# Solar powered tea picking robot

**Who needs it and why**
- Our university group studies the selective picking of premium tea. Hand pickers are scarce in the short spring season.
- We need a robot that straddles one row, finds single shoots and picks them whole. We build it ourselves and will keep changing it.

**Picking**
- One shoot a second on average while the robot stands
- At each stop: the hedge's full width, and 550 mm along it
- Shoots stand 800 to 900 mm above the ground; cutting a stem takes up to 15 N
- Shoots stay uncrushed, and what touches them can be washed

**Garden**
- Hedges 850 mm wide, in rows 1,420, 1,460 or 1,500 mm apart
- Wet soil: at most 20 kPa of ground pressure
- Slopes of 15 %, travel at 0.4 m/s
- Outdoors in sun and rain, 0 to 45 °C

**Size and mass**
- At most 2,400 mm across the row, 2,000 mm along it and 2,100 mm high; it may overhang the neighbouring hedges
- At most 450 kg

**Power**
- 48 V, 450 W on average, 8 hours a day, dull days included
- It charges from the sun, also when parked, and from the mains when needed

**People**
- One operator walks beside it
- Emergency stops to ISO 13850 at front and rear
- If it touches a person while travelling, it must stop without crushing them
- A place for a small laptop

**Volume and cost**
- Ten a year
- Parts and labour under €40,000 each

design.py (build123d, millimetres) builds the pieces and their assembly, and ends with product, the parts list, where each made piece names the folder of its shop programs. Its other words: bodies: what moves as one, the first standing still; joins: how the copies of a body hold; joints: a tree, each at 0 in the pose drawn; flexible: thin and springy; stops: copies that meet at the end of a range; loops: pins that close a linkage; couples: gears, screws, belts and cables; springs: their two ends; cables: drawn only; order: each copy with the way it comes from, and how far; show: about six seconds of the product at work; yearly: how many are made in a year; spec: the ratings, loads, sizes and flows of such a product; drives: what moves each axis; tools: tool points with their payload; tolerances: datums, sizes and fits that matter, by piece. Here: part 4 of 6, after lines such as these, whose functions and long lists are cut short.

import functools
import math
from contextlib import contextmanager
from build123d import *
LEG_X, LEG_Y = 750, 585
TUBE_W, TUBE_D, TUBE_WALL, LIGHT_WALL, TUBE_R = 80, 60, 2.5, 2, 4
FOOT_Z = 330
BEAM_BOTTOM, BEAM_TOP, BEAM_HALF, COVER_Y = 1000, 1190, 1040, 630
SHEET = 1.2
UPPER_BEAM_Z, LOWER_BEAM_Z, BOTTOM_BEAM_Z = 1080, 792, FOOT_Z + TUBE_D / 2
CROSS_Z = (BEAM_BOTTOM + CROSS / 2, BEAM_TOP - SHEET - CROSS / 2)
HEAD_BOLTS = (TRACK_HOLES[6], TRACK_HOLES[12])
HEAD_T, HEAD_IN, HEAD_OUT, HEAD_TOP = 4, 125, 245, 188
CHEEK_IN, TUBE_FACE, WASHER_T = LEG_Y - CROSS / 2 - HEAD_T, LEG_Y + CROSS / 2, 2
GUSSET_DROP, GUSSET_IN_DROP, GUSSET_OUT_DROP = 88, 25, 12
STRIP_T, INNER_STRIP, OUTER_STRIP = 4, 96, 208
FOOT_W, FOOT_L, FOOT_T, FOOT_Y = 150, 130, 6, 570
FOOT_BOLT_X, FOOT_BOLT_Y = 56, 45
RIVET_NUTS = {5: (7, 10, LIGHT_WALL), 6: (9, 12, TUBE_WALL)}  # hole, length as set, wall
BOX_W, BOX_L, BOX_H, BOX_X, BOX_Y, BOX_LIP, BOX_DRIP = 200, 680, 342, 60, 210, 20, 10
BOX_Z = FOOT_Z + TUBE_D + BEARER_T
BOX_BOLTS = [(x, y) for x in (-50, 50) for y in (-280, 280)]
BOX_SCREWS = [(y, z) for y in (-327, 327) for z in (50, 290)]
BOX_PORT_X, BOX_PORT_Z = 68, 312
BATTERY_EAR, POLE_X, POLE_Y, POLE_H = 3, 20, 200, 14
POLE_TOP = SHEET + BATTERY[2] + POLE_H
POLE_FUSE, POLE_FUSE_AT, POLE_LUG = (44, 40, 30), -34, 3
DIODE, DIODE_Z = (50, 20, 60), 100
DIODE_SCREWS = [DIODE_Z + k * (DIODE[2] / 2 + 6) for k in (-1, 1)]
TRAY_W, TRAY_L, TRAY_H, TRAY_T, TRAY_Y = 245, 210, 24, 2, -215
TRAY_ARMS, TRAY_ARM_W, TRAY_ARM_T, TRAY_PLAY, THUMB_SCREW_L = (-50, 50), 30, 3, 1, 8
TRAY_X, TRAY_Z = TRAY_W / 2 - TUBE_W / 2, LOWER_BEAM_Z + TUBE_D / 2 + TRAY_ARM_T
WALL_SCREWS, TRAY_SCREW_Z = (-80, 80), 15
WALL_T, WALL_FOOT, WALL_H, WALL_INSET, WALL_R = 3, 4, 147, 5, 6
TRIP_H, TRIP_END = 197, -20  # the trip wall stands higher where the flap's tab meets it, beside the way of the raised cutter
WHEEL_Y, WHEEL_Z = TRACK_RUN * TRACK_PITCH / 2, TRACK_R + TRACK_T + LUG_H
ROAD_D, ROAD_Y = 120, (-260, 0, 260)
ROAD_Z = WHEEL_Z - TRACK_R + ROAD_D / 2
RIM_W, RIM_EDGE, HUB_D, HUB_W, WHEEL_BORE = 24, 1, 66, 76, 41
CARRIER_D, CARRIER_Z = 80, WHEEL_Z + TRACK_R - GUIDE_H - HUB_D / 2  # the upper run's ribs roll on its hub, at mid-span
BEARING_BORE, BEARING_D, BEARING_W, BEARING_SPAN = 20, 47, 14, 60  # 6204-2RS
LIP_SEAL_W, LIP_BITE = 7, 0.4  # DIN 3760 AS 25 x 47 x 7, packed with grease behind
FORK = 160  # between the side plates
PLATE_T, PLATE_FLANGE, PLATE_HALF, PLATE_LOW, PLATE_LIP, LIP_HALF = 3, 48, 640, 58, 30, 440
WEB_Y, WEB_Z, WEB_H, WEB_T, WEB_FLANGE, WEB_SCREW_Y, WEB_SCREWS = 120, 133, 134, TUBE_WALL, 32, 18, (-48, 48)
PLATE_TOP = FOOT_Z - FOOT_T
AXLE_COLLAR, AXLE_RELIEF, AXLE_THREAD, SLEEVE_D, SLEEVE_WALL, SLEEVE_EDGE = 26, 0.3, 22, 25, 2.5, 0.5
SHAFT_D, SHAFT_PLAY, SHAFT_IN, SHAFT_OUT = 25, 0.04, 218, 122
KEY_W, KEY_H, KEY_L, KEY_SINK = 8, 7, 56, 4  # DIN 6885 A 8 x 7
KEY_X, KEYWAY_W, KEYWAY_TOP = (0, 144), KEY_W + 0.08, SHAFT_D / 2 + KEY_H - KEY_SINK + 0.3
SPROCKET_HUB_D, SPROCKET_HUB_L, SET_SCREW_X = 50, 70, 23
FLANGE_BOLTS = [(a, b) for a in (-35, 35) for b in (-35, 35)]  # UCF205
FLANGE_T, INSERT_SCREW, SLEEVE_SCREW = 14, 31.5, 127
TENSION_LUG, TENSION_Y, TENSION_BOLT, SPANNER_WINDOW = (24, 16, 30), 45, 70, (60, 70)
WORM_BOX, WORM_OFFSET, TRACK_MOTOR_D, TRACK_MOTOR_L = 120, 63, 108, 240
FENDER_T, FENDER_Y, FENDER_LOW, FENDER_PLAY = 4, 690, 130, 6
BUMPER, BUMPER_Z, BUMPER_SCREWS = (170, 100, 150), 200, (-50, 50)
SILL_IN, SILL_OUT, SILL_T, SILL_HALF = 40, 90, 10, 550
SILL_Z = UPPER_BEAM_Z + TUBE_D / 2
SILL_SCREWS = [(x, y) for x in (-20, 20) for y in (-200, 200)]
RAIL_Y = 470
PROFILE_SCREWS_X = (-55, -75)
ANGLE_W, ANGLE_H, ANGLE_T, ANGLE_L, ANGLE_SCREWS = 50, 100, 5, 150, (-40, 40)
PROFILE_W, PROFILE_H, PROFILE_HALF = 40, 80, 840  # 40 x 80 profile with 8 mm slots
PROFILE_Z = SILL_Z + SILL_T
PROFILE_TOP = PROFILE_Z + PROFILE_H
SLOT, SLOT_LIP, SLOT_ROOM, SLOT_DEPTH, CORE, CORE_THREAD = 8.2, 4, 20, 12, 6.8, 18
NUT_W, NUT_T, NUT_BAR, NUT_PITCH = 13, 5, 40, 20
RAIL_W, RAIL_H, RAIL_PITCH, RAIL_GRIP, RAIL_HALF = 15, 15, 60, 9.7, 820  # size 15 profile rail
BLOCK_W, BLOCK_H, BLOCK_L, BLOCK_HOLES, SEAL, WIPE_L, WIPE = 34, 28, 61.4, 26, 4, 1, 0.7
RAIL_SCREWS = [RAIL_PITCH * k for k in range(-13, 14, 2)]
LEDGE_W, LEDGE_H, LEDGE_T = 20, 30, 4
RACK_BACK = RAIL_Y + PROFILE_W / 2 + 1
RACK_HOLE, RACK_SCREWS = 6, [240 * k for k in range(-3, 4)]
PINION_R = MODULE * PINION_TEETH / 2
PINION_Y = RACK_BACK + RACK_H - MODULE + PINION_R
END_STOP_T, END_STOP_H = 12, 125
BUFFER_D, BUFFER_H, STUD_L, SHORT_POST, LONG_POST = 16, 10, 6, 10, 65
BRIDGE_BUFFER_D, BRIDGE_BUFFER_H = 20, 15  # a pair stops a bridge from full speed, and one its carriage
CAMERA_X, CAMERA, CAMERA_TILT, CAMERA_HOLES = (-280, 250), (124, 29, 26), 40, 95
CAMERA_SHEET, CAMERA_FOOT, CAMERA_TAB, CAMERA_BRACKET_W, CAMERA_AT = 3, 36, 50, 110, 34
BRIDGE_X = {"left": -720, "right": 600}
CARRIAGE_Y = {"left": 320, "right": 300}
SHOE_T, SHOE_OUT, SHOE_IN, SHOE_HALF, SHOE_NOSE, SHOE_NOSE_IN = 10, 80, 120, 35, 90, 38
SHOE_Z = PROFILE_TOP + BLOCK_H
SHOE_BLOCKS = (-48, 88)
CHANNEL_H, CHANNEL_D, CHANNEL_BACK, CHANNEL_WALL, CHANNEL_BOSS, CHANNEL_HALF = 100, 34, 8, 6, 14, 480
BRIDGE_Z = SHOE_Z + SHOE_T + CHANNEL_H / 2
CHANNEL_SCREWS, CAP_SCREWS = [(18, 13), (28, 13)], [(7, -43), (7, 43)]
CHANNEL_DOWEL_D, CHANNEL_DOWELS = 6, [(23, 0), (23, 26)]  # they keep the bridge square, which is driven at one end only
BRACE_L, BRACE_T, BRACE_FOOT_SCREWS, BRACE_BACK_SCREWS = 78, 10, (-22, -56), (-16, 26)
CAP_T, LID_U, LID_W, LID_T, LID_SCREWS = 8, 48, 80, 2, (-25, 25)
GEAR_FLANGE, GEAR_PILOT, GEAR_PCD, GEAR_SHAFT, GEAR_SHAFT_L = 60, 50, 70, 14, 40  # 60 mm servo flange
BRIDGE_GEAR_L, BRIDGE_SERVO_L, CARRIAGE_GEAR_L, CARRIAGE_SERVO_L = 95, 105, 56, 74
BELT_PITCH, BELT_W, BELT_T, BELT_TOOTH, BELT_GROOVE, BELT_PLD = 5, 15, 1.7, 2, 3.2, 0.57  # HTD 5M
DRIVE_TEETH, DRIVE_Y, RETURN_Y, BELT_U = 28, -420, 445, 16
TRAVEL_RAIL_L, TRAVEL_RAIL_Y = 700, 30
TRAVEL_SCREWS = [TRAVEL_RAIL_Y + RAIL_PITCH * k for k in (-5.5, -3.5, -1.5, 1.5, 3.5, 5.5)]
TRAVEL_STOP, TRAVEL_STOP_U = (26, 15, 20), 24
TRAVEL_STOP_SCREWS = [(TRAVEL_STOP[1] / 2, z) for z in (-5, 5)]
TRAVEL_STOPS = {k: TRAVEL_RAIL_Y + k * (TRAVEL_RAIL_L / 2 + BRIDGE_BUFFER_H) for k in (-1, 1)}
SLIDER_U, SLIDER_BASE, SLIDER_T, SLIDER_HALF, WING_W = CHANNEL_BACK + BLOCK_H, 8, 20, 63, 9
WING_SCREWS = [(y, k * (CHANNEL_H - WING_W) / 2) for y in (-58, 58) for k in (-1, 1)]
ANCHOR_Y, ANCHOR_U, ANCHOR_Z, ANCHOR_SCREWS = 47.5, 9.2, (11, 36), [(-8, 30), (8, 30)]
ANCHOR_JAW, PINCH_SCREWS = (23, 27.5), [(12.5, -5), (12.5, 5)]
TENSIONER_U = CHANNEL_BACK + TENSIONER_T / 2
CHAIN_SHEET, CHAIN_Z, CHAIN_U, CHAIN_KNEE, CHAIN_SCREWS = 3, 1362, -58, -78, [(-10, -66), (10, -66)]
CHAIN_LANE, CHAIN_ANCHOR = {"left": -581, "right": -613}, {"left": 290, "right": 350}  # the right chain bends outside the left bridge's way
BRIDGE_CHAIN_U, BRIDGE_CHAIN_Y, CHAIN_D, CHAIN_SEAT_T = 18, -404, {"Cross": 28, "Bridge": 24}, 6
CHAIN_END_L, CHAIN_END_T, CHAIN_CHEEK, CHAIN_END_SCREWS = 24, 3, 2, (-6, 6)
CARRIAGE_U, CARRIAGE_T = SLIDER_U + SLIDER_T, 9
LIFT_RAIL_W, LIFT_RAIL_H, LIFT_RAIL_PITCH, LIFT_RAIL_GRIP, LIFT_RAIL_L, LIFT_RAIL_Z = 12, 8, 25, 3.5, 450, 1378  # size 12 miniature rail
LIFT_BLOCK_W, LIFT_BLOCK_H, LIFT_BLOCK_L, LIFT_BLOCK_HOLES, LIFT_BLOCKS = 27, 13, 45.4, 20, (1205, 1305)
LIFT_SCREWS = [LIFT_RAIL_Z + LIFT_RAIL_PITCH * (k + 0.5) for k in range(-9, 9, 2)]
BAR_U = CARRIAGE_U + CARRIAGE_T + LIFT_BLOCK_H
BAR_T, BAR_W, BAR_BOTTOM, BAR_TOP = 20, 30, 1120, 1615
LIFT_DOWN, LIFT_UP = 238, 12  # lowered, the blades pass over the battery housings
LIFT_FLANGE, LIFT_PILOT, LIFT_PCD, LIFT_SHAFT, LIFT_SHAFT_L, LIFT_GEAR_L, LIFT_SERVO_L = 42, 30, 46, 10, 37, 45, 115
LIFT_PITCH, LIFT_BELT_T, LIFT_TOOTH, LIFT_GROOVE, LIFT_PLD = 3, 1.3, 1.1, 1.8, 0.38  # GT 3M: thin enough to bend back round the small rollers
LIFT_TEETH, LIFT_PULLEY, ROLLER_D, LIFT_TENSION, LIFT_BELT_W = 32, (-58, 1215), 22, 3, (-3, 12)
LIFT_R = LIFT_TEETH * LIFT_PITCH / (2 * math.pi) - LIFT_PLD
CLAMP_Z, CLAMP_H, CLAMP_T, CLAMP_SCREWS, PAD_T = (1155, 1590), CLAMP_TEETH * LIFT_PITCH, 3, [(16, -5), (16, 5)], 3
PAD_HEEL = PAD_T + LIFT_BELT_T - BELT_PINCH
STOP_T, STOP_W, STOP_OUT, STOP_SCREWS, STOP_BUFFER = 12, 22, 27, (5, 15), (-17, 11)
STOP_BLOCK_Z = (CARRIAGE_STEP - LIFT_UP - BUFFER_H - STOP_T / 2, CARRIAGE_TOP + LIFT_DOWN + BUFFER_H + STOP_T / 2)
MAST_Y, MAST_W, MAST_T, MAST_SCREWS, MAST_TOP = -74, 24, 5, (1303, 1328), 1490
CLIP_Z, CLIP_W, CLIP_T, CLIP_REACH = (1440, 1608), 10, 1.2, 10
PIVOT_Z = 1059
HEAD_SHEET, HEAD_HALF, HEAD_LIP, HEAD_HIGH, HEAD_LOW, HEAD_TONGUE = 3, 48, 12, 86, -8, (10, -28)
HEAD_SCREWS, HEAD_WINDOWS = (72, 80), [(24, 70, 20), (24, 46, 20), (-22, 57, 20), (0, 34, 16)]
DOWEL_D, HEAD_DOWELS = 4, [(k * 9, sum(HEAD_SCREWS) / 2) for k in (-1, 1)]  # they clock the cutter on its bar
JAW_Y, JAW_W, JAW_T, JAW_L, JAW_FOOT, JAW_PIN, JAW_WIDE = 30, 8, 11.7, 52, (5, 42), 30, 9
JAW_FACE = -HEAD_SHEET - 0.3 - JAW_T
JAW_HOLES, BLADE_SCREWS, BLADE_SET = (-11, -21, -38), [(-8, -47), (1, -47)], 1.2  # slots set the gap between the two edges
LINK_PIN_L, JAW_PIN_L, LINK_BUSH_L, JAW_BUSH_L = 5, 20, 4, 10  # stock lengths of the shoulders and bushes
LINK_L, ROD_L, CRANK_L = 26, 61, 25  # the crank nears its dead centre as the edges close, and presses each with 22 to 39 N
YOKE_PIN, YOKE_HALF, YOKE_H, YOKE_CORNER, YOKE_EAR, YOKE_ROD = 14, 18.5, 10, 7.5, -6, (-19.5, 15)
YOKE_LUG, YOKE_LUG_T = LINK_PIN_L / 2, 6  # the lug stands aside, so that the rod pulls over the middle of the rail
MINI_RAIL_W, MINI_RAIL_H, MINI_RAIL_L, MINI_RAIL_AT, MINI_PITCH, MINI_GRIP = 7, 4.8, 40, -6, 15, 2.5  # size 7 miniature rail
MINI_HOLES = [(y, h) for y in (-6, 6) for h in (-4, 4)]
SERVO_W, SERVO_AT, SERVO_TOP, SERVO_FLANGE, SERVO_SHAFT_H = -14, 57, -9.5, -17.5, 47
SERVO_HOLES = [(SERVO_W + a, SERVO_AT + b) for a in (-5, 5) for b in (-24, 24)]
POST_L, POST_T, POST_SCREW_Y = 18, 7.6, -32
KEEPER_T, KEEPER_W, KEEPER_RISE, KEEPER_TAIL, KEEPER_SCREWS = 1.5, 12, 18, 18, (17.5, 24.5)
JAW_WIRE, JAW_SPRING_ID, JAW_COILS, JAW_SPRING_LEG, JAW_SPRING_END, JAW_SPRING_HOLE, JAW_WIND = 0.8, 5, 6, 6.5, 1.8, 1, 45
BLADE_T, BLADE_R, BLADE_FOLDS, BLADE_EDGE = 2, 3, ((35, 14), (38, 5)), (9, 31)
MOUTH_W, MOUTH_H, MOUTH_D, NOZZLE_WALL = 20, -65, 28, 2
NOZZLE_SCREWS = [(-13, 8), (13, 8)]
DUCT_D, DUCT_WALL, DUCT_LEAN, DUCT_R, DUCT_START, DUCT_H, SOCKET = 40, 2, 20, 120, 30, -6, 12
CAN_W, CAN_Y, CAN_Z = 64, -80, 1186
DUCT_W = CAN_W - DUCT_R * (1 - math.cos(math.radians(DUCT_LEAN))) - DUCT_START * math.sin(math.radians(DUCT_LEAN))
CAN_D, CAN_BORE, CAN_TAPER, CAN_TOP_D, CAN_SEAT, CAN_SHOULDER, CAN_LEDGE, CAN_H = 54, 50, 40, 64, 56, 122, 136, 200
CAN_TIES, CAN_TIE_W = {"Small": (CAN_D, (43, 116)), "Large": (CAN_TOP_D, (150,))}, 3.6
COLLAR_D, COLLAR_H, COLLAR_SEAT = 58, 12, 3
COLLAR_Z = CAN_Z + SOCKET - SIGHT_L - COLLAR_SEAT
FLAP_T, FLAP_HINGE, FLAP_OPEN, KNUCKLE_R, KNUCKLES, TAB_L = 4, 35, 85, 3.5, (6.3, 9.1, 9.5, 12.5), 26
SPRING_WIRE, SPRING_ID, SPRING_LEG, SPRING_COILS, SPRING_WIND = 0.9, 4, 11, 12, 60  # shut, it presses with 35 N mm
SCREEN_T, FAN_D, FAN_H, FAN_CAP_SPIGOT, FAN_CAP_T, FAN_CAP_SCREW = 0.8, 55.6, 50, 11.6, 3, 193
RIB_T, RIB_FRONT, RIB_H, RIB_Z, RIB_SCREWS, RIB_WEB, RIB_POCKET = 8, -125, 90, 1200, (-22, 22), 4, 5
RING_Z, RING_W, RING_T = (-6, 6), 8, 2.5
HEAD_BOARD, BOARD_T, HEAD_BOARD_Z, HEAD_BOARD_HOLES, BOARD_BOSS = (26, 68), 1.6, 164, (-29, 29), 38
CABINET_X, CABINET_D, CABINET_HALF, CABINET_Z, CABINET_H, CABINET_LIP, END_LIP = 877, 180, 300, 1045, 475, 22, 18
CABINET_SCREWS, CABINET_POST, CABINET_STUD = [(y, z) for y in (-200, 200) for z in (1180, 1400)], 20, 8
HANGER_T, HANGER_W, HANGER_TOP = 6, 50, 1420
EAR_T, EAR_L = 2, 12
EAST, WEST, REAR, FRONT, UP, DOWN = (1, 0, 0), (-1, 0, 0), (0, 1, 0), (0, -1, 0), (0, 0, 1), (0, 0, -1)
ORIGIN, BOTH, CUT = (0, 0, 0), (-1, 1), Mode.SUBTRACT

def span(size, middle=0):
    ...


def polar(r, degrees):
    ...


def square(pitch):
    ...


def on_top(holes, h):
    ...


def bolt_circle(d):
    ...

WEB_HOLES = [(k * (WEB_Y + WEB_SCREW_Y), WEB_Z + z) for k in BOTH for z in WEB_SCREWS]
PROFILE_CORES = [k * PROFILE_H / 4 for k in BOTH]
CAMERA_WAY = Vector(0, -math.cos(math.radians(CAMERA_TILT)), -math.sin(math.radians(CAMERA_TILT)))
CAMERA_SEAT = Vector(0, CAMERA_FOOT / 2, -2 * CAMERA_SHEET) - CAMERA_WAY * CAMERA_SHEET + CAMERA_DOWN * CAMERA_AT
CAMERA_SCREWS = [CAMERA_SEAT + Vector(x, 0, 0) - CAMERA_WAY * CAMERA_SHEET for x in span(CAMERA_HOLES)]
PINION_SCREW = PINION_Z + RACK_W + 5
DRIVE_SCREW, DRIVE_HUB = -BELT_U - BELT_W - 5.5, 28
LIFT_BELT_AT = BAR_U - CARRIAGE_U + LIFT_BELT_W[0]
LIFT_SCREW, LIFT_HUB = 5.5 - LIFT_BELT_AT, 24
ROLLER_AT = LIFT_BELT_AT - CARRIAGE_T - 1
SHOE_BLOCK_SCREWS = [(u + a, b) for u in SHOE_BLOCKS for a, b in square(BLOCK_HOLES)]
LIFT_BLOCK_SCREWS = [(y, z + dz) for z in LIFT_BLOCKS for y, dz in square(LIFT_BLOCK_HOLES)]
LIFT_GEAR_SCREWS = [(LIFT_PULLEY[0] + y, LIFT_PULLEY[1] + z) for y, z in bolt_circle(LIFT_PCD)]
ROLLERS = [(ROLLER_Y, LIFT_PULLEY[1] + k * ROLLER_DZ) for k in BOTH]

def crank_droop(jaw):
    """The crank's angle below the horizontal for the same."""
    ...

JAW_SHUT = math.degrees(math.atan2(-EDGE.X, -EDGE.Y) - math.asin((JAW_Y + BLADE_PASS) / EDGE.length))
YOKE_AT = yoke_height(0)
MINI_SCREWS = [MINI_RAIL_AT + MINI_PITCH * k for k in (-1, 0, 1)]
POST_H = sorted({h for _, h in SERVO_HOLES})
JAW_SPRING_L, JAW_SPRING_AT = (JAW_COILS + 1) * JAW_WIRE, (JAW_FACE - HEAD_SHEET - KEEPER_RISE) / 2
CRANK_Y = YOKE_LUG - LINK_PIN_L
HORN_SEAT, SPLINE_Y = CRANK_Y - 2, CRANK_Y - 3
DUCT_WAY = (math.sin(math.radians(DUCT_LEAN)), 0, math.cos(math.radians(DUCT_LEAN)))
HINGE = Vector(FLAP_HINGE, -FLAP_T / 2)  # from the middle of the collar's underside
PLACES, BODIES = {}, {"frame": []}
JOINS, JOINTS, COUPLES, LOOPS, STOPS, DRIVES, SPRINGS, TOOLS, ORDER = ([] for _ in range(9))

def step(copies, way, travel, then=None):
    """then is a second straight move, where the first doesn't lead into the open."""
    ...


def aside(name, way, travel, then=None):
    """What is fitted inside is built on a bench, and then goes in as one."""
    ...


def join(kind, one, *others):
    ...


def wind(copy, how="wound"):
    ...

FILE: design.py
class Station:
    """An origin with its own x and y senses. Where they mirror, twin names the piece's own axis of symmetry."""

    def __init__(self, origin=ORIGIN, sx=1, sy=1, body="frame"):
        self.origin, self.sx, self.sy, self.body = Vector(origin), sx, sy, body

    def way(self, v):
        x, y, z = v
        return [self.sx * x, self.sy * y, z]

    def point(self, p):
        return list(self.origin + Vector(self.way(p)))

    def at(self, p=ORIGIN, body=None):
        return Station(self.point(p), self.sx, self.sy, body or self.body)

    def add(self, piece, p=ORIGIN, z=UP, x=None, twin="y"):
        x = x if x is not None else (REAR if abs(Vector(z).X) > 0.9 else EAST)
        flips = {"x": 1, "z": 1, twin: self.sx * self.sy}
        PLACES.setdefault(piece, []).append(Plane(self.point(p), x_dir=Vector(self.way(x)) * flips["x"], z_dir=Vector(self.way(z)) * flips["z"]).location)
        BODIES.setdefault(self.body, []).append(copy := f"{piece}-{len(PLACES[piece])}")
        return copy

    def put(self, copies, way, travel, then=None):
        step(copies, self.way(way), travel, then and self.way(then))
        return copies

    def fit(self, piece, p, way, travel, then=None, **pose):
        return self.put([self.add(piece, p, **pose)], way, travel, then)[0]

    def fit_all(self, piece, points, way, travel, then=None, **pose):
        return self.put([self.add(piece, p, **pose) for p in points], way, travel, then)

    def screws(self, piece, points, way, then=None):
        """Screws or nuts that stand out along way."""
        length = piece.rpartition("x")[2]
        return self.fit_all(piece, points, way, float(length) + 3 if length[0].isdigit() else 12, then, z=way)

    def joint(self, kind, on, p, axis, **more):
        """This station's body moves on another."""
        JOINTS.append({"name": self.body, "type": kind, "on": on, "moves": self.body, "at": self.point(p), "axis": self.way(axis), **more})


WORLD = Station()
SIDES = {"left": 1, "right": -1}  # the sense of x that points inward
NAMED = {}


def rivet_nuts(station, tube, points, way, size=5):
    join("crimp", tube, *station.fit_all(f"Rivet nut M{size}", points, way, RIVET_NUTS[size][1] + 3, z=way))


def clinch_nuts(station, sheet, points, way, size):
    join("press", sheet, *station.fit_all(f"Clinch nut M{size}", points, way, 5, z=way))


def chain_end_at(seat, chain, toward, screw):
    """An end bracket on its seat; the chain's links lie toward that side."""
    seat.fit(f"{chain} chain end", ORIGIN, UP, 20, x=toward)
    seat.screws(screw, [Vector(toward) * x + Vector(0, 0, CHAIN_END_T) for x in CHAIN_END_SCREWS], UP)


def side_frame(side):
    frame = Station((-SIDES[side] * LEG_X, 0, 0), SIDES[side])
    legs = {-1: frame.fit("Shelf leg" if side == "right" else "Leg", (0, -LEG_Y, FOOT_Z), UP, 50, twin="x")}
    beams = [frame.fit(piece, (0, 0, z), REAR, 50, twin=twin) for piece, z, twin in
             (("Lower side beam", LOWER_BEAM_Z, "x"), ("Bottom side beam", BOTTOM_BEAM_Z, "x"))]
    legs[1] = frame.fit("Leg", (0, LEG_Y, FOOT_Z), REAR, 50)
    cheeks, NAMED[side, "front leg"] = {}, legs[-1]
    for k, leg in legs.items():
        join("weld", leg, *beams, frame.fit("Foot plate", (0, k * FOOT_Y, FOOT_Z), DOWN, 50))
        cheeks[k] = frame.fit("Head plate", (0, k * (CHEEK_IN + HEAD_T / 2), BEAM_BOTTOM), (0, -k, 0), 30, z=REAR, x=WEST, twin="z")
        for name, reach, drop in (("Inner", HEAD_IN, GUSSET_IN_DROP), ("Outer", -HEAD_OUT, GUSSET_OUT_DROP)):
            gusset = frame.fit(f"{name} gusset plate", (0, k * (TUBE_FACE + HEAD_T / 2), BEAM_BOTTOM), (0, k, 0), 30, z=(0, -reach, 0), x=(reach, 0, 0), twin="z")
            low, high = Vector(math.copysign(TUBE_W / 2, reach), k * LEG_Y, BEAM_BOTTOM - GUSSET_DROP), Vector(reach, k * LEG_Y, BEAM_BOTTOM - drop)
            along = (high - low).normalized()
            up = Vector(-along.Z, 0, along.X) * math.copysign(1, reach)
            strip = frame.fit(f"{name} gusset strip", (low + high) / 2 + up * STRIP_T / 2, DOWN, 30, z=up, x=along)
            join("weld", gusset, leg, strip)
            join("weld", strip, cheeks[k])
        join("weld", leg, cheeks[k])
    NAMED[side, "sill beam"] = frame.fit("Upper side beam", (0, 0, UPPER_BEAM_Z), UP, 160)
    join("weld", NAMED[side, "sill beam"], *cheeks.values())
    join("weld", beams[0], *frame.fit_all("Tray arm", [(TRAY_X, TRAY_Y + y, TRAY_Z) for y in TRAY_ARMS], UP, 30))
    join("weld", beams[1], *frame.fit_all("Bearer", [(BOX_X, BOX_Y + y, BOX_Z) for y in sorted({y for _, y in BOX_BOLTS})], UP, 30))


def portal():
    for side in SIDES:
        with aside(f"{side} side frame", UP, 50):
            side_frame(side)
    holes = [(i * x, z) for i in BOTH for x in HEAD_BOLTS for z in CROSS_Z]
    for k in BOTH:
        end = Station(ORIGIN, k, k)
        for level, z in zip(("lower", "upper"), CROSS_Z):
            NAMED[k, f"{level} tube"] = end.fit(f"{level.title()} cross tube", (0, -LEG_Y, z), FRONT, 70)
        end.fit_all("Beam sleeve", [(x, -LEG_Y, z) for x, z in holes], FRONT, 55, z=FRONT)
        end.screws("Screw M10x70", [(x, -CHEEK_IN, z) for x, z in holes], REAR)
        end.fit_all("Washer M10", [(x, -TUBE_FACE, z) for x, z in holes], FRONT, 20, z=FRONT)
        end.screws("Lock nut M10", [(x, -TUBE_FACE - WASHER_T, z) for x, z in holes], FRONT)


def track_plate(unit, face):
    """face is 1 on the inner side of the track."""
    x = face * FORK / 2
    plate = Station(unit.point((x, 0, 0))).fit("Right track plate" if face * unit.sx > 0 else "Left track plate", ORIGIN, UP, 50)
    x, y = x - face * TENSION_LUG[0] / 2, TENSION_Y - WHEEL_Y
    join("weld", plate, unit.fit("Tension lug", (x, y, WHEEL_Z), (-face, 0, 0), 30))
    with aside(f"tension screw {len(PLACES['Tension lug'])}", REAR, 45):
        unit.screws(f"Bolt M8x{TENSION_BOLT}", [(x, SLEEVE_D / 2 - WHEEL_Y + TENSION_BOLT, WHEEL_Z)], REAR)
        unit.fit("Nut M8", (x, y + TENSION_LUG[1] / 2, WHEEL_Z), FRONT, 45, z=REAR)


def free_wheel(unit, piece, name, y, z):
    fixed = unit.at((0, y, z))
    turning = fixed.at(body=name)
    with aside(name, unit.way(WEST), 60):
        wheel = turning.fit(piece, ORIGIN, UP, 50, z=EAST)
        axle = fixed.fit("Axle", ORIGIN, EAST, 120, z=EAST)
        for k in BOTH:
            seat, way = (k * (BEARING_SPAN / 2 - BEARING_W), 0, 0), (k, 0, 0)
            inner, outer = fixed.put([fixed.add("Bearing inner ring", seat, way), turning.add("Bearing outer ring", seat, way)], way, 70)
            join("press", inner, axle)
            join("press", wheel, outer, turning.fit("Lip seal", (k * (HUB_W / 2 - LIP_SEAL_W - 0.5), 0, 0), way, 55, z=way))
            fixed.fit("Axle sleeve", (k * BEARING_SPAN / 2, 0, 0), way, 55, z=way)
    turning.joint("hinge", "frame", ORIGIN, (unit.sx, 0, 0))
    return wheel


def track_unit(side):
    unit = Station((-SIDES[side] * LEG_X, 0, 0), SIDES[side])
    rear = unit.at((0, WHEEL_Y, WHEEL_Z))
    drive, face = rear.at(body=f"{side} sprocket"), FORK / 2 + PLATE_T
    wheels = [("Idler wheel", f"{side} idler", -WHEEL_Y, WHEEL_Z)] + [("Road wheel", f"{side} road wheel {n}", y, ROAD_Z) for n, y in enumerate(ROAD_Y, 1)]
    wheels.append(("Carrier roller", f"{side} carrier roller", 0, CARRIER_Z))
    with aside(f"{side} track unit", DOWN, 30):
        track_plate(unit, 1)
        motor = rear.put([rear.add("Track gearmotor", (face + WORM_BOX / 2, 0, 0), EAST, REAR, "z"), drive.add("Gearmotor hollow shaft", (face, 0, 0), EAST, UP)], EAST, 30)
        rear.screws("Screw M10x20", [(FORK / 2, a, b) for a, b in FLANGE_BOLTS], WEST)
        with aside(f"{side} sprocket shaft", unit.way(WEST), 160):
            drive.fit("Sprocket shaft", ORIGIN, UP, 50, z=EAST, x=UP)
            drive.fit_all("Key", [(x, 0, 0) for x in KEY_X], UP, 15, z=EAST, x=UP)
            with aside(f"{side} sprocket and hub", unit.way(WEST), 170):
                hub = drive.fit("Sprocket hub", ORIGIN, UP, 50, z=EAST, x=UP)
                join("weld", hub, sprocket := drive.fit("Sprocket", ORIGIN, WEST, 60, z=EAST, x=UP))
            drive.screws("Set screw M8x10", [(k * SET_SCREW_X, 0, SHAFT_D / 2 + KEY_H - KEY_SINK + 10) for k in BOTH], UP)
        drive.screws("Set screw M6x6", [(face + SLEEVE_SCREW, 0, -SHAFT_D / 2 - 6 + 0.02)], DOWN)
        followers = {name: free_wheel(unit, piece, name, y, z) for piece, name, y, z in wheels}
        unit.screws("Screw M10x20", [(face, y, z) for *_, y, z in wheels], EAST)
        for k in BOTH:
            web = Station(unit.point((0, k * WEB_Y, WEB_Z)), k, k)
            with aside(f"{side} {'rear' if k > 0 else 'front'} track web", unit.way(WEST), 60):
                sheet = web.fit("Track web", ORIGIN, UP, 20)
                for i in BOTH:
                    rivet_nuts(web, sheet, [(i * FORK / 2, WEB_SCREW_Y, z) for z in WEB_SCREWS], (i, 0, 0), 6)
        unit.screws("Screw M6x16", [(face, y, z) for y, z in WEB_HOLES], EAST)
        track = wind(unit.add("Rubber track", (0, 0, WHEEL_Z), EAST, REAR, "z"))
        with aside(f"{side} outer track plate", unit.way(WEST), 70):
            track_plate(unit, -1)
            rear.put([rear.add("Flange bearing", (-face, 0, 0), WEST), drive.add("Flange bearing insert", (-face, 0, 0), WEST, UP)], WEST, 30)
            rear.screws("Screw M10x30", [(-face - FLANGE_T, a, b) for a, b in FLANGE_BOLTS], WEST)
            rear.screws("Lock nut M10", [(-FORK / 2, a, b) for a, b in FLANGE_BOLTS], EAST)
        unit.screws("Screw M10x20", [(-face, y, z) for *_, y, z in wheels], WEST)
        unit.screws("Screw M6x16", [(-face, y, z) for y, z in WEB_HOLES], WEST)
        drive.screws("Set screw M6x6", [(-face - INSERT_SCREW, 0, SHAFT_D / 2 + 6 - 0.02)], UP)
    for k in BOTH:
        end = Station(unit.origin, k, k)
        inner, outer = ([(i * FOOT_BOLT_X, FOOT_Y + j * FOOT_BOLT_Y) for i in BOTH] for j in BOTH)
        end.screws("Screw M10x25", on_top(inner, FOOT_Z), UP)
        end.fit_all("Lock nut M10", on_top(inner, PLATE_TOP - PLATE_T), DOWN, 18, (0, 160, 0), z=DOWN)
        with aside(f"{side} {'rear' if k > 0 else 'front'} bumper", end.way(REAR), 80):
            end.fit("Track guard", ORIGIN, UP, 20)
            end.fit("Safety bumper", (0, FENDER_Y, BUMPER_Z), REAR, 20, z=REAR)
            end.screws("Screw M6x12", [(x, FENDER_Y - FENDER_T, BUMPER_Z) for x in BUMPER_SCREWS], FRONT)
        end.screws("Screw M10x30", on_top(outer, FOOT_Z + FENDER_T), UP)
        end.fit_all("Lock nut M10", on_top(outer, PLATE_TOP - PLATE_T), DOWN, 22, (0, 50, 0), z=DOWN)
    drive.joint("hinge", "frame", ORIGIN, (unit.sx, 0, 0))
    COUPLES.extend({"follows": name, "drive": drive.body, "between": [wheel, sprocket], "belt": track} for name, wheel in followers.items())
    DRIVES.append({"joint": drive.body, "by": motor, "rated": 125, "peak": 250, "speed": 240, "brake": True})
    NAMED[side, "sprocket"] = sprocket


def panel_fitting(station, piece, nut, p, way, grip, then=None):
    station.fit(piece, p, way, 20, z=way)
    station.fit(nut, Vector(p) - Vector(way) * grip, -Vector(way), 36 if then else 15, then, z=way)


def battery_housing(side):
    frame = Station((-SIDES[side] * LEG_X, 0, 0), SIDES[side])
    box = frame.at((BOX_X, BOX_Y, BOX_Z))
    with aside(f"{side} battery housing", frame.way(EAST), 230):
        box.fit("Battery box", ORIGIN, UP, 50, twin="x")
        panel_fitting(box, "Stop button", "Contact block", (-BOX_PORT_X, -BOX_L / 2, BOX_PORT_Z), FRONT, SHEET)
        panel_fitting(box, "Charge socket", "Socket nut", (BOX_PORT_X, -BOX_L / 2, BOX_PORT_Z), FRONT, SHEET)
        panel_fitting(box, "Cable gland", "Gland nut", (0, BOX_L / 2, BOX_PORT_Z), REAR, SHEET)
        box.fit("Charge diode", (0, SHEET - BOX_L / 2, DIODE_Z), REAR, 20, twin="x")
        box.screws("Button screw M4x12", [(0, -BOX_L / 2, z) for z in DIODE_SCREWS], FRONT)
        box.screws("Lock nut M4", [(0, SHEET + EAR_T - BOX_L / 2, z) for z in DIODE_SCREWS], REAR, (BOX_W, 30, 0))
    with aside(f"{side} battery", frame.way(EAST), 220):
        pack = Station(box.origin)  # both packs stand the same way round, plus to the right
        pack.fit("Battery", (0, 0, SHEET), UP, 20)
        pack.fit("Pole fuse", (POLE_X, POLE_Y, POLE_TOP), UP, 20)
        pack.screws("Bolt M8x12", [(POLE_X, POLE_Y, POLE_TOP + POLE_LUG)], UP)
    box.screws("Screw M6x10", [(x, y, SHEET + BATTERY_EAR) for x, y in BOX_BOLTS], UP)
    for piece, k, *way in (("Battery box wall", -1, WEST, 220), ("Battery box cover", 1, UP, BOX_DRIP + 4, (220, 0, 0))):
        box.fit(piece, ORIGIN, *way)
        box.screws("Tapping screw 4.2x9.5", [(k * BOX_W / 2, y, z) for y, z in BOX_SCREWS], (k, 0, 0))
    tray = frame.at((TRAY_X, TRAY_Y, TRAY_Z))
    with aside(f"{side} tray", UP, 30, frame.way((TRAY_W, 0, 0))):
        clinch_nuts(tray, tray.fit("Tray", ORIGIN, UP, 30), [(TRAY_T - TRAY_W / 2, y, TRAY_SCREW_Z) for y in TRAY_ARMS], EAST, 5)
        trip = tray.fit("Trip wall", ((TRAY_W + WALL_T) / 2, 0, 0), EAST, 20, twin="x")
        tray.screws("Button screw M4x12", [(TRAY_W / 2 + WALL_T, y, TRAY_SCREW_Z) for y in WALL_SCREWS], EAST)
        tray.screws("Lock nut M4", [(TRAY_W / 2 - TRAY_T, y, TRAY_SCREW_Z) for y in WALL_SCREWS], WEST)
        join("glue", trip, tray.fit("Tray wall", ORIGIN, UP, TRIP_H))
    tray.fit_all("Thumb screw", [(-TRAY_W / 2 - TRAY_ARM_T, y, TRAY_SCREW_Z) for y in TRAY_ARMS], WEST, 15, z=WEST)


def sill(side):
    frame = Station((-SIDES[side] * LEG_X, 0, SILL_Z), SIDES[side])
    flank = [(-TUBE_W / 2, k * RAIL_Y + y, -TUBE_D / 2) for k in BOTH for y in ANGLE_SCREWS]
    rivet_nuts(frame, NAMED[side, "sill beam"], [(x, y, 0) for x, y in SILL_SCREWS], UP, 6)
    rivet_nuts(frame, NAMED[side, "sill beam"], flank, WEST, 6)
    frame.fit("Sill", ORIGIN, UP, 100)
    if side == "right":
        WORLD.fit_all("Cabinet hanger", [(LEG_X, y, PROFILE_Z) for y in sorted({y for _, y in SILL_SCREWS})], UP, 30)
    piece, top = ("Screw M6x25", SILL_T + HANGER_T) if side == "right" else ("Screw M6x20", SILL_T)
    frame.screws(piece, [(x, y, top) for x, y in SILL_SCREWS], UP)
    frame.fit_all("Sill bracket", [(-TUBE_W / 2, k * RAIL_Y, 0) for k in BOTH], WEST, 320)
    frame.screws("Screw M6x16", [(x - ANGLE_T, y, z) for x, y, z in flank], WEST)


def cross_rail(k):
    """k is -1 for the front rail, which carries the rack, and 1 for the rear one with the cameras."""
    foot, top = WORLD.at((0, k * RAIL_Y, PROFILE_Z)), WORLD.at((0, k * RAIL_Y, PROFILE_TOP))
    feet = [i * (LEG_X - sum(PROFILE_SCREWS_X) / 2) for i in BOTH]
    with aside("rear rail" if k > 0 else "front rail", UP, 120):
        foot.fit("Cross profile", (0, 0, PROFILE_H / 2), UP, 50)
        top.fit("Nut strip", (0, 0, -SLOT_LIP), EAST, 1700)
        for x in (*CAMERA_X * (k > 0), *feet):
            foot.fit("Nut bar", (x, 0, SLOT_LIP), (math.copysign(1, x), 0, 0), PROFILE_HALF - abs(x) + NUT_BAR)
        top.fit("Cross rail", ORIGIN, UP, 20)
        top.screws("Screw M4x20", [(x, 0, RAIL_GRIP) for x in RAIL_SCREWS], UP)
        for side, sx in SIDES.items():
            for u in reversed(SHOE_BLOCKS):
                guide = Station(top.point((BRIDGE_X[side] + sx * u, 0, 0)), body=f"{side} bridge")
                guide.put([guide.add("Bridge block"), guide.add("Block seal")], (-sx, 0, 0), 420)
        if k < 0:
            face = top.at((0, -PROFILE_W / 2, 0))
            face.fit("Nut strip", (0, SLOT_LIP, -PROFILE_H / 4), EAST, 1700, z=FRONT)
            face.fit("Rack ledge", ORIGIN, FRONT, 20)
            face.screws("Screw M4x12", [(x, -LEDGE_T, -PROFILE_H / 4) for x in RAIL_SCREWS], FRONT)
            WORLD.fit("Rack", (0, -RACK_BACK, PROFILE_TOP), UP, 40)
            WORLD.screws("Screw M4x14", [(x, -RACK_BACK - RACK_HOLE, PROFILE_TOP + 10) for x in RACK_SCREWS], UP)
        for x in CAMERA_X * (k > 0):
            mount = foot.at((x, 0, 0))
            mount.fit("Camera bracket", ORIGIN, DOWN, 20)
            mount.screws("Screw M6x12", [(dx, 0, -CAMERA_SHEET) for dx in span(NUT_PITCH)], DOWN)
            mount.fit("Stereo camera", CAMERA_SEAT, CAMERA_WAY, 20, z=CAMERA_WAY)
            mount.screws("Screw M4x8", CAMERA_SCREWS, -CAMERA_WAY)
        for side, sx in SIDES.items():
            end = Station(foot.point((-sx * PROFILE_HALF, 0, 0)), sx)
            end.fit("End stop", ORIGIN, WEST, 20)
            end.screws("Screw M8x25", [(-END_STOP_T, 0, PROFILE_H / 2 + z) for z in PROFILE_CORES], WEST)
            NAMED[side, "end buffer", k] = buffer_post(end, "Short standoff", (0, 0, SHOE_Z + SHOE_T / 2 - PROFILE_Z), SHORT_POST)
    for i, x in zip(BOTH, feet):
        foot.screws("Screw M6x25", [(x + dx, 0, -SILL_T - ANGLE_T) for dx in span(NUT_PITCH)], DOWN, (i * 300, 0, 0))


def buffer_post(station, piece, p, length):
    station.fit(piece, p, EAST, 10, z=EAST)
    return station.fit("Bridge buffer", Vector(p) + Vector(length, 0, 0), EAST, 10, z=EAST)


def geared_servo(mount, name, length, out, facing, turning, key):
    """Gearhead, motor and shaft of one bought unit. Its face is at the station and its body stands along out; its sockets point along facing."""
    across = Vector(facing).cross(Vector(out))
    parts = [mount.add(f"{name} gearhead", ORIGIN, out, across, "x"), mount.add(f"{name} servo", Vector(out) * length, out, across, "x"),
             turning.add(f"{name} gear shaft", ORIGIN, out, key)]
    return mount.put(parts, out, 50)[1:]


def set_screw(turning, out, key, shaft, screw_at):
    turning.screws("Set screw M4x5", [Vector(out) * screw_at + Vector(key) * (shaft / 2 + 2 + 5)], key)


def keyed_wheel(turning, piece, out, key, shaft, screw_at):
    wheel = turning.fit(piece, ORIGIN, -Vector(out), 45, z=out, x=key)
    set_screw(turning, out, key, shaft, screw_at)
    return wheel


def cutter(side, head):
    """The two cutters are alike, one turned half round."""
    lift, plate_face = head.body, -HEAD_SHEET
    crank, rod, yoke = head.at(body=f"{side} cutter"), head.at(body=f"{side} cutter rod"), head.at((0, 0, YOKE_AT), f"{side} yoke")
    droop = crank_droop(0)
    shaft, arm = Vector(SERVO_W, 0, SERVO_SHAFT_H), Vector(-polar(1, droop)[0], 0, -polar(1, droop)[1])
    crank_pin, rod_pin = shaft + arm * CRANK_L, Vector(YOKE_ROD[0], 0, YOKE_AT + YOKE_ROD[1])

    def bushed_link(station, piece, a, b, out):
        with aside(station.body, station.way(WEST), 25):
            bar = station.fit(piece, a, out, 10, z=out, x=b - a)
            join("press", bar, *station.fit_all("Link bush", [a, b], out, 8, z=out))

    head.fit("Cutter plate", ORIGIN, UP, 20)
    nozzle = head.fit("Nozzle", ORIGIN, EAST, 20)
    wind(head.add("Duct ring", Vector(DUCT_W, 0, DUCT_H) + Vector(DUCT_WAY) * SOCKET / 2, DUCT_WAY))
    head.screws("Tapping screw 2.9x13", [(plate_face, y, h) for y, h in NOZZLE_SCREWS], WEST)
    head.fit_all("Servo post", [(0, 0, h) for h in POST_H], WEST, 20)
    head.screws("Button screw M3x8", [(0, POST_SCREW_Y, h) for h in POST_H], EAST)
    head.fit("Yoke rail", (plate_face, 0, MINI_RAIL_AT), WEST, 10, z=WEST, x=UP)
    head.screws("Screw M2x5", [(plate_face - MINI_GRIP, 0, h) for h in MINI_SCREWS], WEST)
    yoke.fit("Yoke block", (plate_face, 0, 0), DOWN, 35, z=WEST, x=UP)
    servo = head.put([head.add("Cutter servo"), crank.add("Servo spline", shaft)], WEST, 30)
    head.screws("Screw M3x8", [(w, SERVO_FLANGE, h) for w, h in SERVO_HOLES], REAR)
    join("press", servo[1], crank.fit("Servo horn", shaft, REAR, 8, z=arm.cross(Vector(REAR)), x=arm))
    crank.screws("Button screw M3x6", [shaft + Vector(0, HORN_SEAT, 0)], REAR)
    yoke.fit("Yoke", ORIGIN, WEST, 15)
    yoke.screws("Screw M2x6", [(JAW_FACE, y, h) for y, h in MINI_HOLES], WEST)
    for k, hand, n in ((1, "Right hand", 1), (-1, "Left hand", 2)):
        pivot = head.at((0, k * JAW_Y, 0))
        jaw, bar = pivot.at(body=f"{side} jaw {n}"), head.at(body=f"{side} jaw link {n}")
        with aside(jaw.body, head.way(WEST), 45):
            arm_copy = jaw.fit("Jaw", ORIGIN, UP, 10)
            join("press", arm_copy, jaw.fit("Jaw bush", (JAW_FACE + JAW_T / 2, 0, 0), WEST, 15, z=WEST))
        jaw.fit(f"{hand} blade", ORIGIN, (0, k, 0), 15)
        jaw.screws("Screw M3x8", [(w, k * (JAW_W / 2 + BLADE_T), h) for w, h in BLADE_SCREWS], (0, k, 0))
        spring = pivot.fit("Jaw spring", (JAW_SPRING_AT, 0, 0), WEST, 15)
        pivot.fit("Pivot keeper", (plate_face, 0, 0), WEST, 15)
        pivot.screws("Button screw M3x5", [(plate_face - KEEPER_T, 0, h) for h in KEEPER_SCREWS], WEST)
        pivot.fit("Jaw pin", (plate_face, 0, 0), WEST, 20, z=WEST)
        inner, outer = Vector(JAW_FACE, k * YOKE_PIN, YOKE_AT), Vector(JAW_FACE, k * JAW_Y, -JAW_PIN)
        lifted = Vector(-LINK_PIN_L / 2, 0, 0)
        bushed_link(bar, "Jaw link", inner + lifted, outer + lifted, WEST)
        yoke.fit("Link pin", (JAW_FACE, k * YOKE_PIN, 0), WEST, 12, z=WEST)
        jaw.fit("Link pin", (JAW_FACE, 0, -JAW_PIN), WEST, 12, z=WEST)
        jaw.joint("hinge", lift, (JAW_FACE / 2, 0, 0), (k, 0, 0))
        tips = [pivot.point((JAW_SPRING_AT + i * (JAW_SPRING_L / 2 + JAW_SPRING_END), 0, -JAW_SPRING_LEG)) for i in BOTH]
        SPRINGS.append({"copy": spring, "from": [lift, tips[0]], "to": [jaw.body, tips[1]]})
        bar.joint("hinge", yoke.body, inner + lifted, EAST)
        LOOPS.append({"between": [bar.body, jaw.body], "at": head.point(outer + lifted), "axis": EAST})
    bushed_link(rod, "Cutter rod", crank_pin, rod_pin, FRONT)
    crank.fit("Link pin", crank_pin + Vector(0, CRANK_Y, 0), REAR, 12, z=REAR)
    yoke.fit("Link pin", (YOKE_ROD[0], YOKE_LUG, YOKE_ROD[1]), FRONT, 12, z=FRONT)
    crank.joint("hinge", lift, shaft + Vector(0, SERVO_TOP, 0), REAR, range=[droop - crank_droop(JAW_WIDE), CUT_TURN])
    rod.joint("hinge", crank.body, crank_pin, REAR)
    yoke.joint("slide", lift, (plate_face - MINI_RAIL_H / 2, 0, 0), UP)
    LOOPS.append({"between": [rod.body, yoke.body], "at": head.point(rod_pin), "axis": REAR})
    DRIVES.append({"joint": crank.body, "by": servo, "rated": 1, "peak": 3.4, "speed": 400})
    TOOLS.append({"on": nozzle, "at": head.point((MOUTH_W, 0, MOUTH_H)), "payload_kg": 0.05})
    NAMED[side, "air in"] = head.point((MOUTH_W + 1, 0, MOUTH_H + 18))


CUT_TURN = crank_droop(0) - crank_droop(JAW_SHUT)

def canister(side, can):
    lift, foot = can.body, can.at((0, 0, COLLAR_Z - CAN_Z))
    flap, fan = foot.at(body=f"{side} flap"), can.at((0, 0, CAN_LEDGE + SCREEN_T), f"{side} fan")
    hinge, outer = Vector(HINGE.X, 0, HINGE.Y), KNUCKLES[3]
    body = can.fit("Canister", ORIGIN, UP, 20, twin="x")
    wind(can.add("Duct ring", (0, -CAN_Y, SOCKET / 2)))
    for size, (_, heights) in CAN_TIES.items():
        join("tie", body, *[wind(can.add(f"{size} canister tie", (0, 0, z)), "tied") for z in heights])
    for z in reversed(RING_Z):
        join("clamp", can.fit("Ring clamp", (0, 0, RIB_Z + z - CAN_Z), DOWN, 30, twin="z"), body)
    can.fit("Screen", (0, 0, CAN_LEDGE), UP, 70)
    unit = can.put([can.add("Fan duct", (0, 0, CAN_LEDGE + SCREEN_T)), fan.add("Fan impeller")], UP, 70)
    can.fit("Fan ring", (0, 0, (CAN_LEDGE + SCREEN_T + FAN_H + CAN_H - FAN_CAP_SPIGOT) / 2), UP, 20)
    can.fit("Fan cap", (0, 0, CAN_H), UP, 20)
    NAMED[side, "air out"] = can.point((16, 0, CAN_H - 5))
    for k in BOTH:
        can.screws("Tapping screw 2.9x13", [(k * (CAN_TOP_D / 2 + 1), 0, FAN_CAP_SCREW)], (k, 0, 0))
    can.fit("Head board", (0, -BOARD_BOSS, HEAD_BOARD_Z), FRONT, 15, z=FRONT, twin="x")
    can.screws("Tapping screw 2.9x9.5", [(0, -BOARD_BOSS - BOARD_T, HEAD_BOARD_Z + z) for z in HEAD_BOARD_HOLES], FRONT)
    sight = foot.fit("Sight tube", (0, 0, COLLAR_SEAT), DOWN, 20)
    join("glue", sight, body, collar := foot.fit("Flap collar", ORIGIN, DOWN, 20))
    with aside(flap.body, DOWN, 35):
        lid = flap.fit("Flap", ORIGIN, DOWN, 20)
        spring = foot.fit("Flap spring", hinge, EAST, 25)
    foot.screws("Screw M3x30", [hinge - Vector(0, outer, 0)], FRONT)  # the hinge pin: its lock nut is only run up to the collar
    foot.screws("Lock nut M3", [hinge + Vector(0, outer, 0)], REAR)
    flap.joint("hinge", lift, hinge, (0, -can.sx, 0), range=[0, FLAP_OPEN])
    fan.joint("hinge", lift, (0, 0, FAN_H / 2), UP)
    leg = (SPRING_ID + SPRING_WIRE) / 2
    SPRINGS.append({"copy": spring, "from": [lift, foot.point(hinge + Vector(-leg, 0, SPRING_LEG))], "to": [flap.body, foot.point(hinge + Vector(-SPRING_LEG, 0, -leg))]})
    STOPS.extend({"joint": flap.body, "at": at, "between": [lid, collar]} for at in (0, FLAP_OPEN))
    DRIVES.append({"joint": fan.body, "by": unit, "rated": 0.02, "peak": 0.04, "speed": 180000})


def lift_stop(bar, z):
    stop = bar.at((0, BAR_W / 2, z))
    stop.fit("Stop block", ORIGIN, REAR, 20, twin="z")
    stop.screws("Screw M5x30", [(w, STOP_W, 0) for w in STOP_SCREWS], REAR)
    return stop


def carriage_and_lift(side, carriage):
    plate, face = carriage.at((CARRIAGE_U, 0, 0)), CARRIAGE_T
    bar = carriage.at((BAR_U, 0, 0), f"{side} lift")
    mount = plate.at((0, *LIFT_PULLEY))
    turning = mount.at(body=f"{side} lift pulley")
    rollers = [plate.at((face, y, z), f"{side} roller {n}") for n, (y, z) in enumerate(ROLLERS, 1)]
    with aside(f"{side} carriage plate", carriage.way(EAST), 200):
        plate_copy = plate.fit("Carriage plate", (face / 2, 0, 0), UP, 20, twin="x")
        motor = geared_servo(mount, "Lift", LIFT_GEAR_L, WEST, DOWN, turning, DOWN)
        plate.screws("Screw M3x16", [(face, y, z) for y, z in LIFT_GEAR_SCREWS], EAST)
        wheel = keyed_wheel(turning, "Lift pulley", WEST, DOWN, LIFT_SHAFT, LIFT_SCREW)
        idlers = [r.put([r.at(body=carriage.body).add("Roller stud", ORIGIN, EAST), r.add("Belt roller", ORIGIN, EAST)], EAST, 25)[1] for r in rollers]
        carriage.fit_all("Lift block", [(BAR_U, 0, z) for z in LIFT_BLOCKS], EAST, 20, z=WEST, x=UP)
        plate.screws("Screw M3x12", [(0, y, z) for y, z in LIFT_BLOCK_SCREWS], WEST)
        plate.fit("Chain mast", (face, MAST_Y, 0), EAST, 20)
        plate.screws("Button screw M5x12", [(face + MAST_T, MAST_Y, z) for z in MAST_SCREWS], EAST)
        chain_end_at(carriage.at((BRIDGE_CHAIN_U, MAST_Y, MAST_TOP)), "Bridge", REAR, "Button screw M4x8")
    plate.screws("Screw M4x16", [(face, y, BRIDGE_Z + z) for y, z in WING_SCREWS], EAST)
    with aside(f"{side} lift", DOWN, 480):
        bar_copy = bar.fit(f"{side.title()} lift bar", ORIGIN, UP, 20)
        join("press", bar_copy, *bar.fit_all("Dowel 4x12", [(-HEAD_SHEET, y, PIVOT_Z + h) for y, h in HEAD_DOWELS], WEST, 15, z=EAST))
        bar.fit("Lift rail", (0, 0, LIFT_RAIL_Z), WEST, 15, z=WEST, x=UP)
        bar.screws("Screw M3x10", [(-LIFT_RAIL_GRIP, 0, z) for z in LIFT_SCREWS], WEST)
        raised = lift_stop(bar, STOP_BLOCK_Z[0]).fit("Buffer", (*STOP_BUFFER, STOP_T / 2), UP, 10)
        bar.fit("Canister bracket", (BAR_T, 0, RIB_Z), EAST, 20, twin="z")
        bar.screws("Screw M4x16", [(BAR_T + RIB_T, 0, RIB_Z + z) for z in RIB_SCREWS], EAST)
        head = Station(bar.point((0, 0, PIVOT_Z)), bar.sx, bar.sx, bar.body)
        with aside(f"{side} cutter", head.way(WEST), 20):
            cutter(side, head)
        head.screws("Screw M4x10", [(-HEAD_SHEET, 0, h) for h in HEAD_SCREWS], WEST)
        head.fit("Transfer tube", (DUCT_W, 0, DUCT_H), DUCT_WAY, 20)
        with aside(f"{side} canister", UP, 140):
            canister(side, bar.at((CAN_W, CAN_Y, CAN_Z)))
        bar.screws("Screw M4x10", [(BAR_T + RIB_POCKET, CAN_Y, RIB_Z + z) for z in RING_Z], WEST)
    with aside(f"{side} upper stop", REAR, 20):
        lowered = bar.fit("Buffer", (STOP_BUFFER[0], BAR_W / 2 + STOP_BUFFER[1], STOP_BLOCK_Z[1] - STOP_T / 2), DOWN, 10, z=DOWN)
        bar.fit("Stop block", (0, BAR_W / 2, STOP_BLOCK_Z[1]), UP, 10, twin="z")
    bar.screws("Screw M5x30", [(w, BAR_W / 2 + STOP_W, STOP_BLOCK_Z[1]) for w in STOP_SCREWS], REAR)
    pads = bar.fit_all("Belt pad", [(0, -BAR_W / 2, z) for z in CLAMP_Z], FRONT, 15, z=FRONT)
    belt = wind(mount.add("Lift belt", (LIFT_BELT_AT + BELT_W / 2, 0, 0), twin="x"))
    bar.fit_all("Strip clamp", [(0, -BAR_W / 2 - PAD_HEEL, z) for z in CLAMP_Z], FRONT, 15, z=FRONT)
    bar.screws("Button screw M3x16", [(w, -BAR_W / 2 - PAD_HEEL - CLAMP_T, z + dz) for z in CLAMP_Z for w, dz in CLAMP_SCREWS], FRONT)
    bar.fit_all("Cable clip", [(BAR_T, 0, z) for z in CLIP_Z], EAST, 15, z=EAST)
    bar.screws("Button screw M4x10", [(BAR_T + 2 * CLIP_T, 0, z) for z in CLIP_Z], EAST)
    bar.joint("slide", carriage.body, (-LIFT_RAIL_H / 2, 0, sum(LIFT_BLOCKS) / 2), UP, range=[-LIFT_DOWN, LIFT_UP])
    turning.joint("hinge", carriage.body, (-10, 0, 0), (bar.sx, 0, 0))
    COUPLES.append({"follows": turning.body, "drive": bar.body, "ratio": -math.degrees(1 / (LIFT_R + LIFT_PLD)), "between": [pads[1], wheel], "belt": belt})
    for roller, idler in zip(rollers, idlers):
        roller.joint("hinge", carriage.body, (ROLLER_AT + BELT_W / 2, 0, 0), (bar.sx, 0, 0))
        COUPLES.append({"follows": roller.body, "drive": bar.body, "ratio": math.degrees(2 / ROLLER_D), "between": [pads[1], idler], "belt": belt})
    STOPS.extend({"joint": bar.body, "at": at, "between": [buffer, plate_copy]} for at, buffer in ((-LIFT_DOWN, lowered), (LIFT_UP, raised)))
    DRIVES.append({"joint": bar.body, "by": motor, "rated": 75, "peak": 220, "speed": 800, "brake": True})


def belt_module(side, bridge):
    module, carriage = bridge.at((0, 0, BRIDGE_Z)), bridge.at((0, CARRIAGE_Y[side], 0), f"{side} carriage")
    slider = carriage.at((0, 0, BRIDGE_Z))
    mount = module.at((0, DRIVE_Y, 0))
    turning, returning = mount.at(body=f"{side} carriage pulley"), module.at((0, RETURN_Y, 0), f"{side} return pulley")
    module.fit(f"{side.title()} bridge channel", ORIGIN, UP, 20, twin="z")
    module.fit_all("Bridge gusset", [(0, k * RAIL_Y, -CHANNEL_H / 2) for k in BOTH], WEST, 20)
    module.screws("Screw M5x16", [(CHANNEL_BACK, k * RAIL_Y, z) for k in BOTH for z in BRACE_BACK_SCREWS], EAST)
    _, guide = module.put([module.add("Carriage rail", (CHANNEL_BACK, TRAVEL_RAIL_Y, 0), EAST), slider.add("Carriage block", (CHANNEL_BACK, 0, 0), EAST)], EAST, 40)
    module.screws("Screw M4x16", [(CHANNEL_BACK + RAIL_GRIP, y, 0) for y in TRAVEL_SCREWS], EAST)
    buffers = []
    for k, y in TRAVEL_STOPS.items():
        end = Station(module.point((CHANNEL_BACK, y, 0)), module.sx, k, module.body)
        with aside(f"{side} {'rear' if k > 0 else 'front'} carriage stop", bridge.way(EAST), 30):
            end.fit("Carriage stop", ORIGIN, UP, 20, twin="z")
            buffers.append(end.fit("Bridge buffer", (TRAVEL_STOP_U - CHANNEL_BACK, 0, 0), FRONT, 10, z=FRONT))
        end.screws("Screw M5x16", [(-CHANNEL_BACK, v, z) for v, z in TRAVEL_STOP_SCREWS], WEST)
    motor = geared_servo(mount, "Carriage", CARRIAGE_GEAR_L, WEST, UP, turning, UP)
    mount.screws("Screw M5x16", [(CHANNEL_BACK, y, z) for y, z in bolt_circle(GEAR_PCD)], EAST)
    module.fit("Belt tensioner", (TENSIONER_U, RETURN_Y, 0), EAST, 40, twin="z")
    with aside(f"{side} belt and slider", bridge.way(EAST), 50):
        wheel = turning.fit("Carriage pulley", ORIGIN, UP, 20, z=WEST, x=UP)
        idler = module.put([module.add("Return stud", (0, RETURN_Y, 0), WEST), returning.add("Return pulley", ORIGIN, WEST)], EAST, 50)[1]
        belt = wind(module.add("Carriage belt", (BELT_U + BELT_W / 2, 0, 0), twin="x"))
        anchors = slider.fit_all("Belt anchor", [(0, k * ANCHOR_Y, 0) for k in BOTH], EAST, 30)
        slider.screws("Tapping screw 2.9x16", [(u, k * ANCHOR_Y + y, ANCHOR_JAW[1]) for k in BOTH for u, y in PINCH_SCREWS], UP)
        slider.fit("Slider", (SLIDER_U, 0, 0), EAST, 20)
        slider.screws("Tapping screw 2.9x16", [(SLIDER_U + SLIDER_BASE, k * ANCHOR_Y + y, z) for k in BOTH for y, z in ANCHOR_SCREWS], EAST)
    set_screw(turning, WEST, UP, GEAR_SHAFT, DRIVE_SCREW)
    slider.screws("Button screw M4x12", [(SLIDER_U + SLIDER_BASE, y, z) for y, z in square(BLOCK_HOLES)], EAST)
    module.screws("Lock nut M8", [(0, RETURN_Y, 0)], WEST)
    for k, cap in zip(BOTH, ("Bridge end cap", "Tension end cap")):
        module.fit(cap, (0, k * (CHANNEL_HALF + CAP_T / 2), 0), (0, k, 0), 20)
        module.screws("Screw M4x16", [(u, k * (CHANNEL_HALF + CAP_T), z) for u, z in CAP_SCREWS], (0, k, 0))
    module.screws("Screw M3x25", [(TENSIONER_U, CHANNEL_HALF + CAP_T, 0)], REAR)
    chain_end_at(module.at((BRIDGE_CHAIN_U, BRIDGE_CHAIN_Y, CHANNEL_H / 2)), "Bridge", REAR, "Button screw M4x8")
    module.fit("Bridge cover", (LID_U, 0, 0), EAST, 20)
    module.screws("Button screw M4x8", [(LID_U + LID_T, k * (CHANNEL_HALF + CAP_T / 2), z) for k in BOTH for z in LID_SCREWS], EAST)
    ends = [y - k * (BRIDGE_BUFFER_H + BLOCK_L / 2) - CARRIAGE_Y[side] for k, y in TRAVEL_STOPS.items()]
    slider.joint("slide", bridge.body, (CHANNEL_BACK + RAIL_H / 2, 0, 0), REAR, range=ends)
    turning.joint("hinge", bridge.body, (-10, 0, 0), (bridge.sx, 0, 0))
    returning.joint("hinge", bridge.body, (BELT_U + BELT_W / 2, 0, 0), (bridge.sx, 0, 0))
    COUPLES.append({"follows": turning.body, "drive": carriage.body, "between": [anchors[0], wheel], "belt": belt})
    COUPLES.append({"follows": returning.body, "drive": turning.body, "between": [idler, wheel], "belt": belt})
    STOPS.extend({"joint": carriage.body, "at": at, "between": [guide, buffer]} for at, buffer in zip(ends, buffers))
    DRIVES.append({"joint": carriage.body, "by": motor, "rated": 80, "peak": 240, "speed": 1000})
    return carriage


BRIDGE_REACH = SHOE_IN + LONG_POST + BRIDGE_BUFFER_H
BRIDGE_GAP = BRIDGE_X["right"] - BRIDGE_X["left"] - 2 * BRIDGE_REACH
BRIDGE_LIMIT = PROFILE_HALF - SHORT_POST - BRIDGE_BUFFER_H - SHOE_OUT


def arm(side):
    sx = SIDES[side]
    bridge = Station((BRIDGE_X[side], 0, 0), sx, body=f"{side} bridge")
    mount = Station((BRIDGE_X[side], -PINION_Y, SHOE_Z + SHOE_T), body=bridge.body)
    turning = mount.at(body=f"{side} pinion")
    key = (*polar(1, 90 + math.degrees(BRIDGE_X[side] / PINION_R)), 0)
    bridge.joint("slide", "frame", (sum(SHOE_BLOCKS) / 2, -RAIL_Y, PROFILE_TOP + RAIL_H / 2), (sx, 0, 0))
    # Inward a bridge stops on the other one, here where that stands; with it at its own end, each has 1,070 of travel
    ends = JOINTS[-1]["range"] = sorted([-sx * BRIDGE_LIMIT - BRIDGE_X[side], sx * BRIDGE_GAP])
    with aside(f"{side} arm", UP, 420):
        carriage = belt_module(side, bridge)
        for k in BOTH:
            shoe = bridge.at((0, k * RAIL_Y, SHOE_Z))
            with aside(f"{side} {'rear' if k > 0 else 'front'} bridge plate", DOWN, 120):
                NAMED[side, "plate"] = shoe.fit("Rear bridge plate" if k > 0 else f"{side.title()} motor plate", ORIGIN, UP, 20)
                join("press", NAMED[side, "plate"], *shoe.fit_all("Dowel 6x16", [(u, -k * v, 0) for u, v in CHANNEL_DOWELS], UP, 20))
                NAMED[side, "buffer"] = buffer_post(shoe, "Long standoff", (SHOE_IN, 0, SHOE_T / 2), LONG_POST)
                if k < 0:
                    motor = geared_servo(mount, "Bridge", BRIDGE_GEAR_L, UP, EAST, turning, key)
                    mount.screws("Screw M5x16", [(x, y, -SHOE_T) for x, y in bolt_circle(GEAR_PCD)], DOWN)
                    pinion = keyed_wheel(turning, "Pinion", UP, key, GEAR_SHAFT, PINION_SCREW)
                    shoe.fit(f"{side.title()} chain bracket", (CHAIN_U, 0, SHOE_T), UP, 20, twin="x")
                    shoe.screws("Button screw M4x10", [(CHAIN_U + u, v, SHOE_T + CHAIN_SHEET) for u, v in CHAIN_SCREWS], UP)
                    shelf = Station(bridge.point((CHAIN_U, CHAIN_LANE[side], CHAIN_Z)), body=bridge.body)
                    chain_end_at(shelf, "Cross", WEST, "Button screw M4x12")
                    shelf.screws("Lock nut M4", [(x, 0, -CHAIN_SHEET) for x in CHAIN_END_SCREWS], DOWN)
            shoe.screws("Screw M5x16", [(u, -k * v, 0) for u, v in CHANNEL_SCREWS], DOWN)
            shoe.screws("Screw M5x12", [(u, 0, 5.5) for u in BRACE_FOOT_SCREWS], DOWN)
        carriage_and_lift(side, carriage)
    bridge.screws("Screw M4x14", [(u, k * RAIL_Y + v, SHOE_Z + SHOE_T) for k in BOTH for u, v in SHOE_BLOCK_SCREWS], UP)
    turning.joint("hinge", bridge.body, (0, 0, 10), UP)
    COUPLES.append({"follows": turning.body, "drive": bridge.body, "ratio": math.degrees(1 / PINION_R), "between": [pinion, "Rack-1"], "unit": True})
    DRIVES.append({"joint": bridge.body, "by": motor, "rated": 330, "peak": 950, "speed": 1000})
    return ends[::sx]


PLATE_X = CABINET_X + SHEET + CABINET_POST
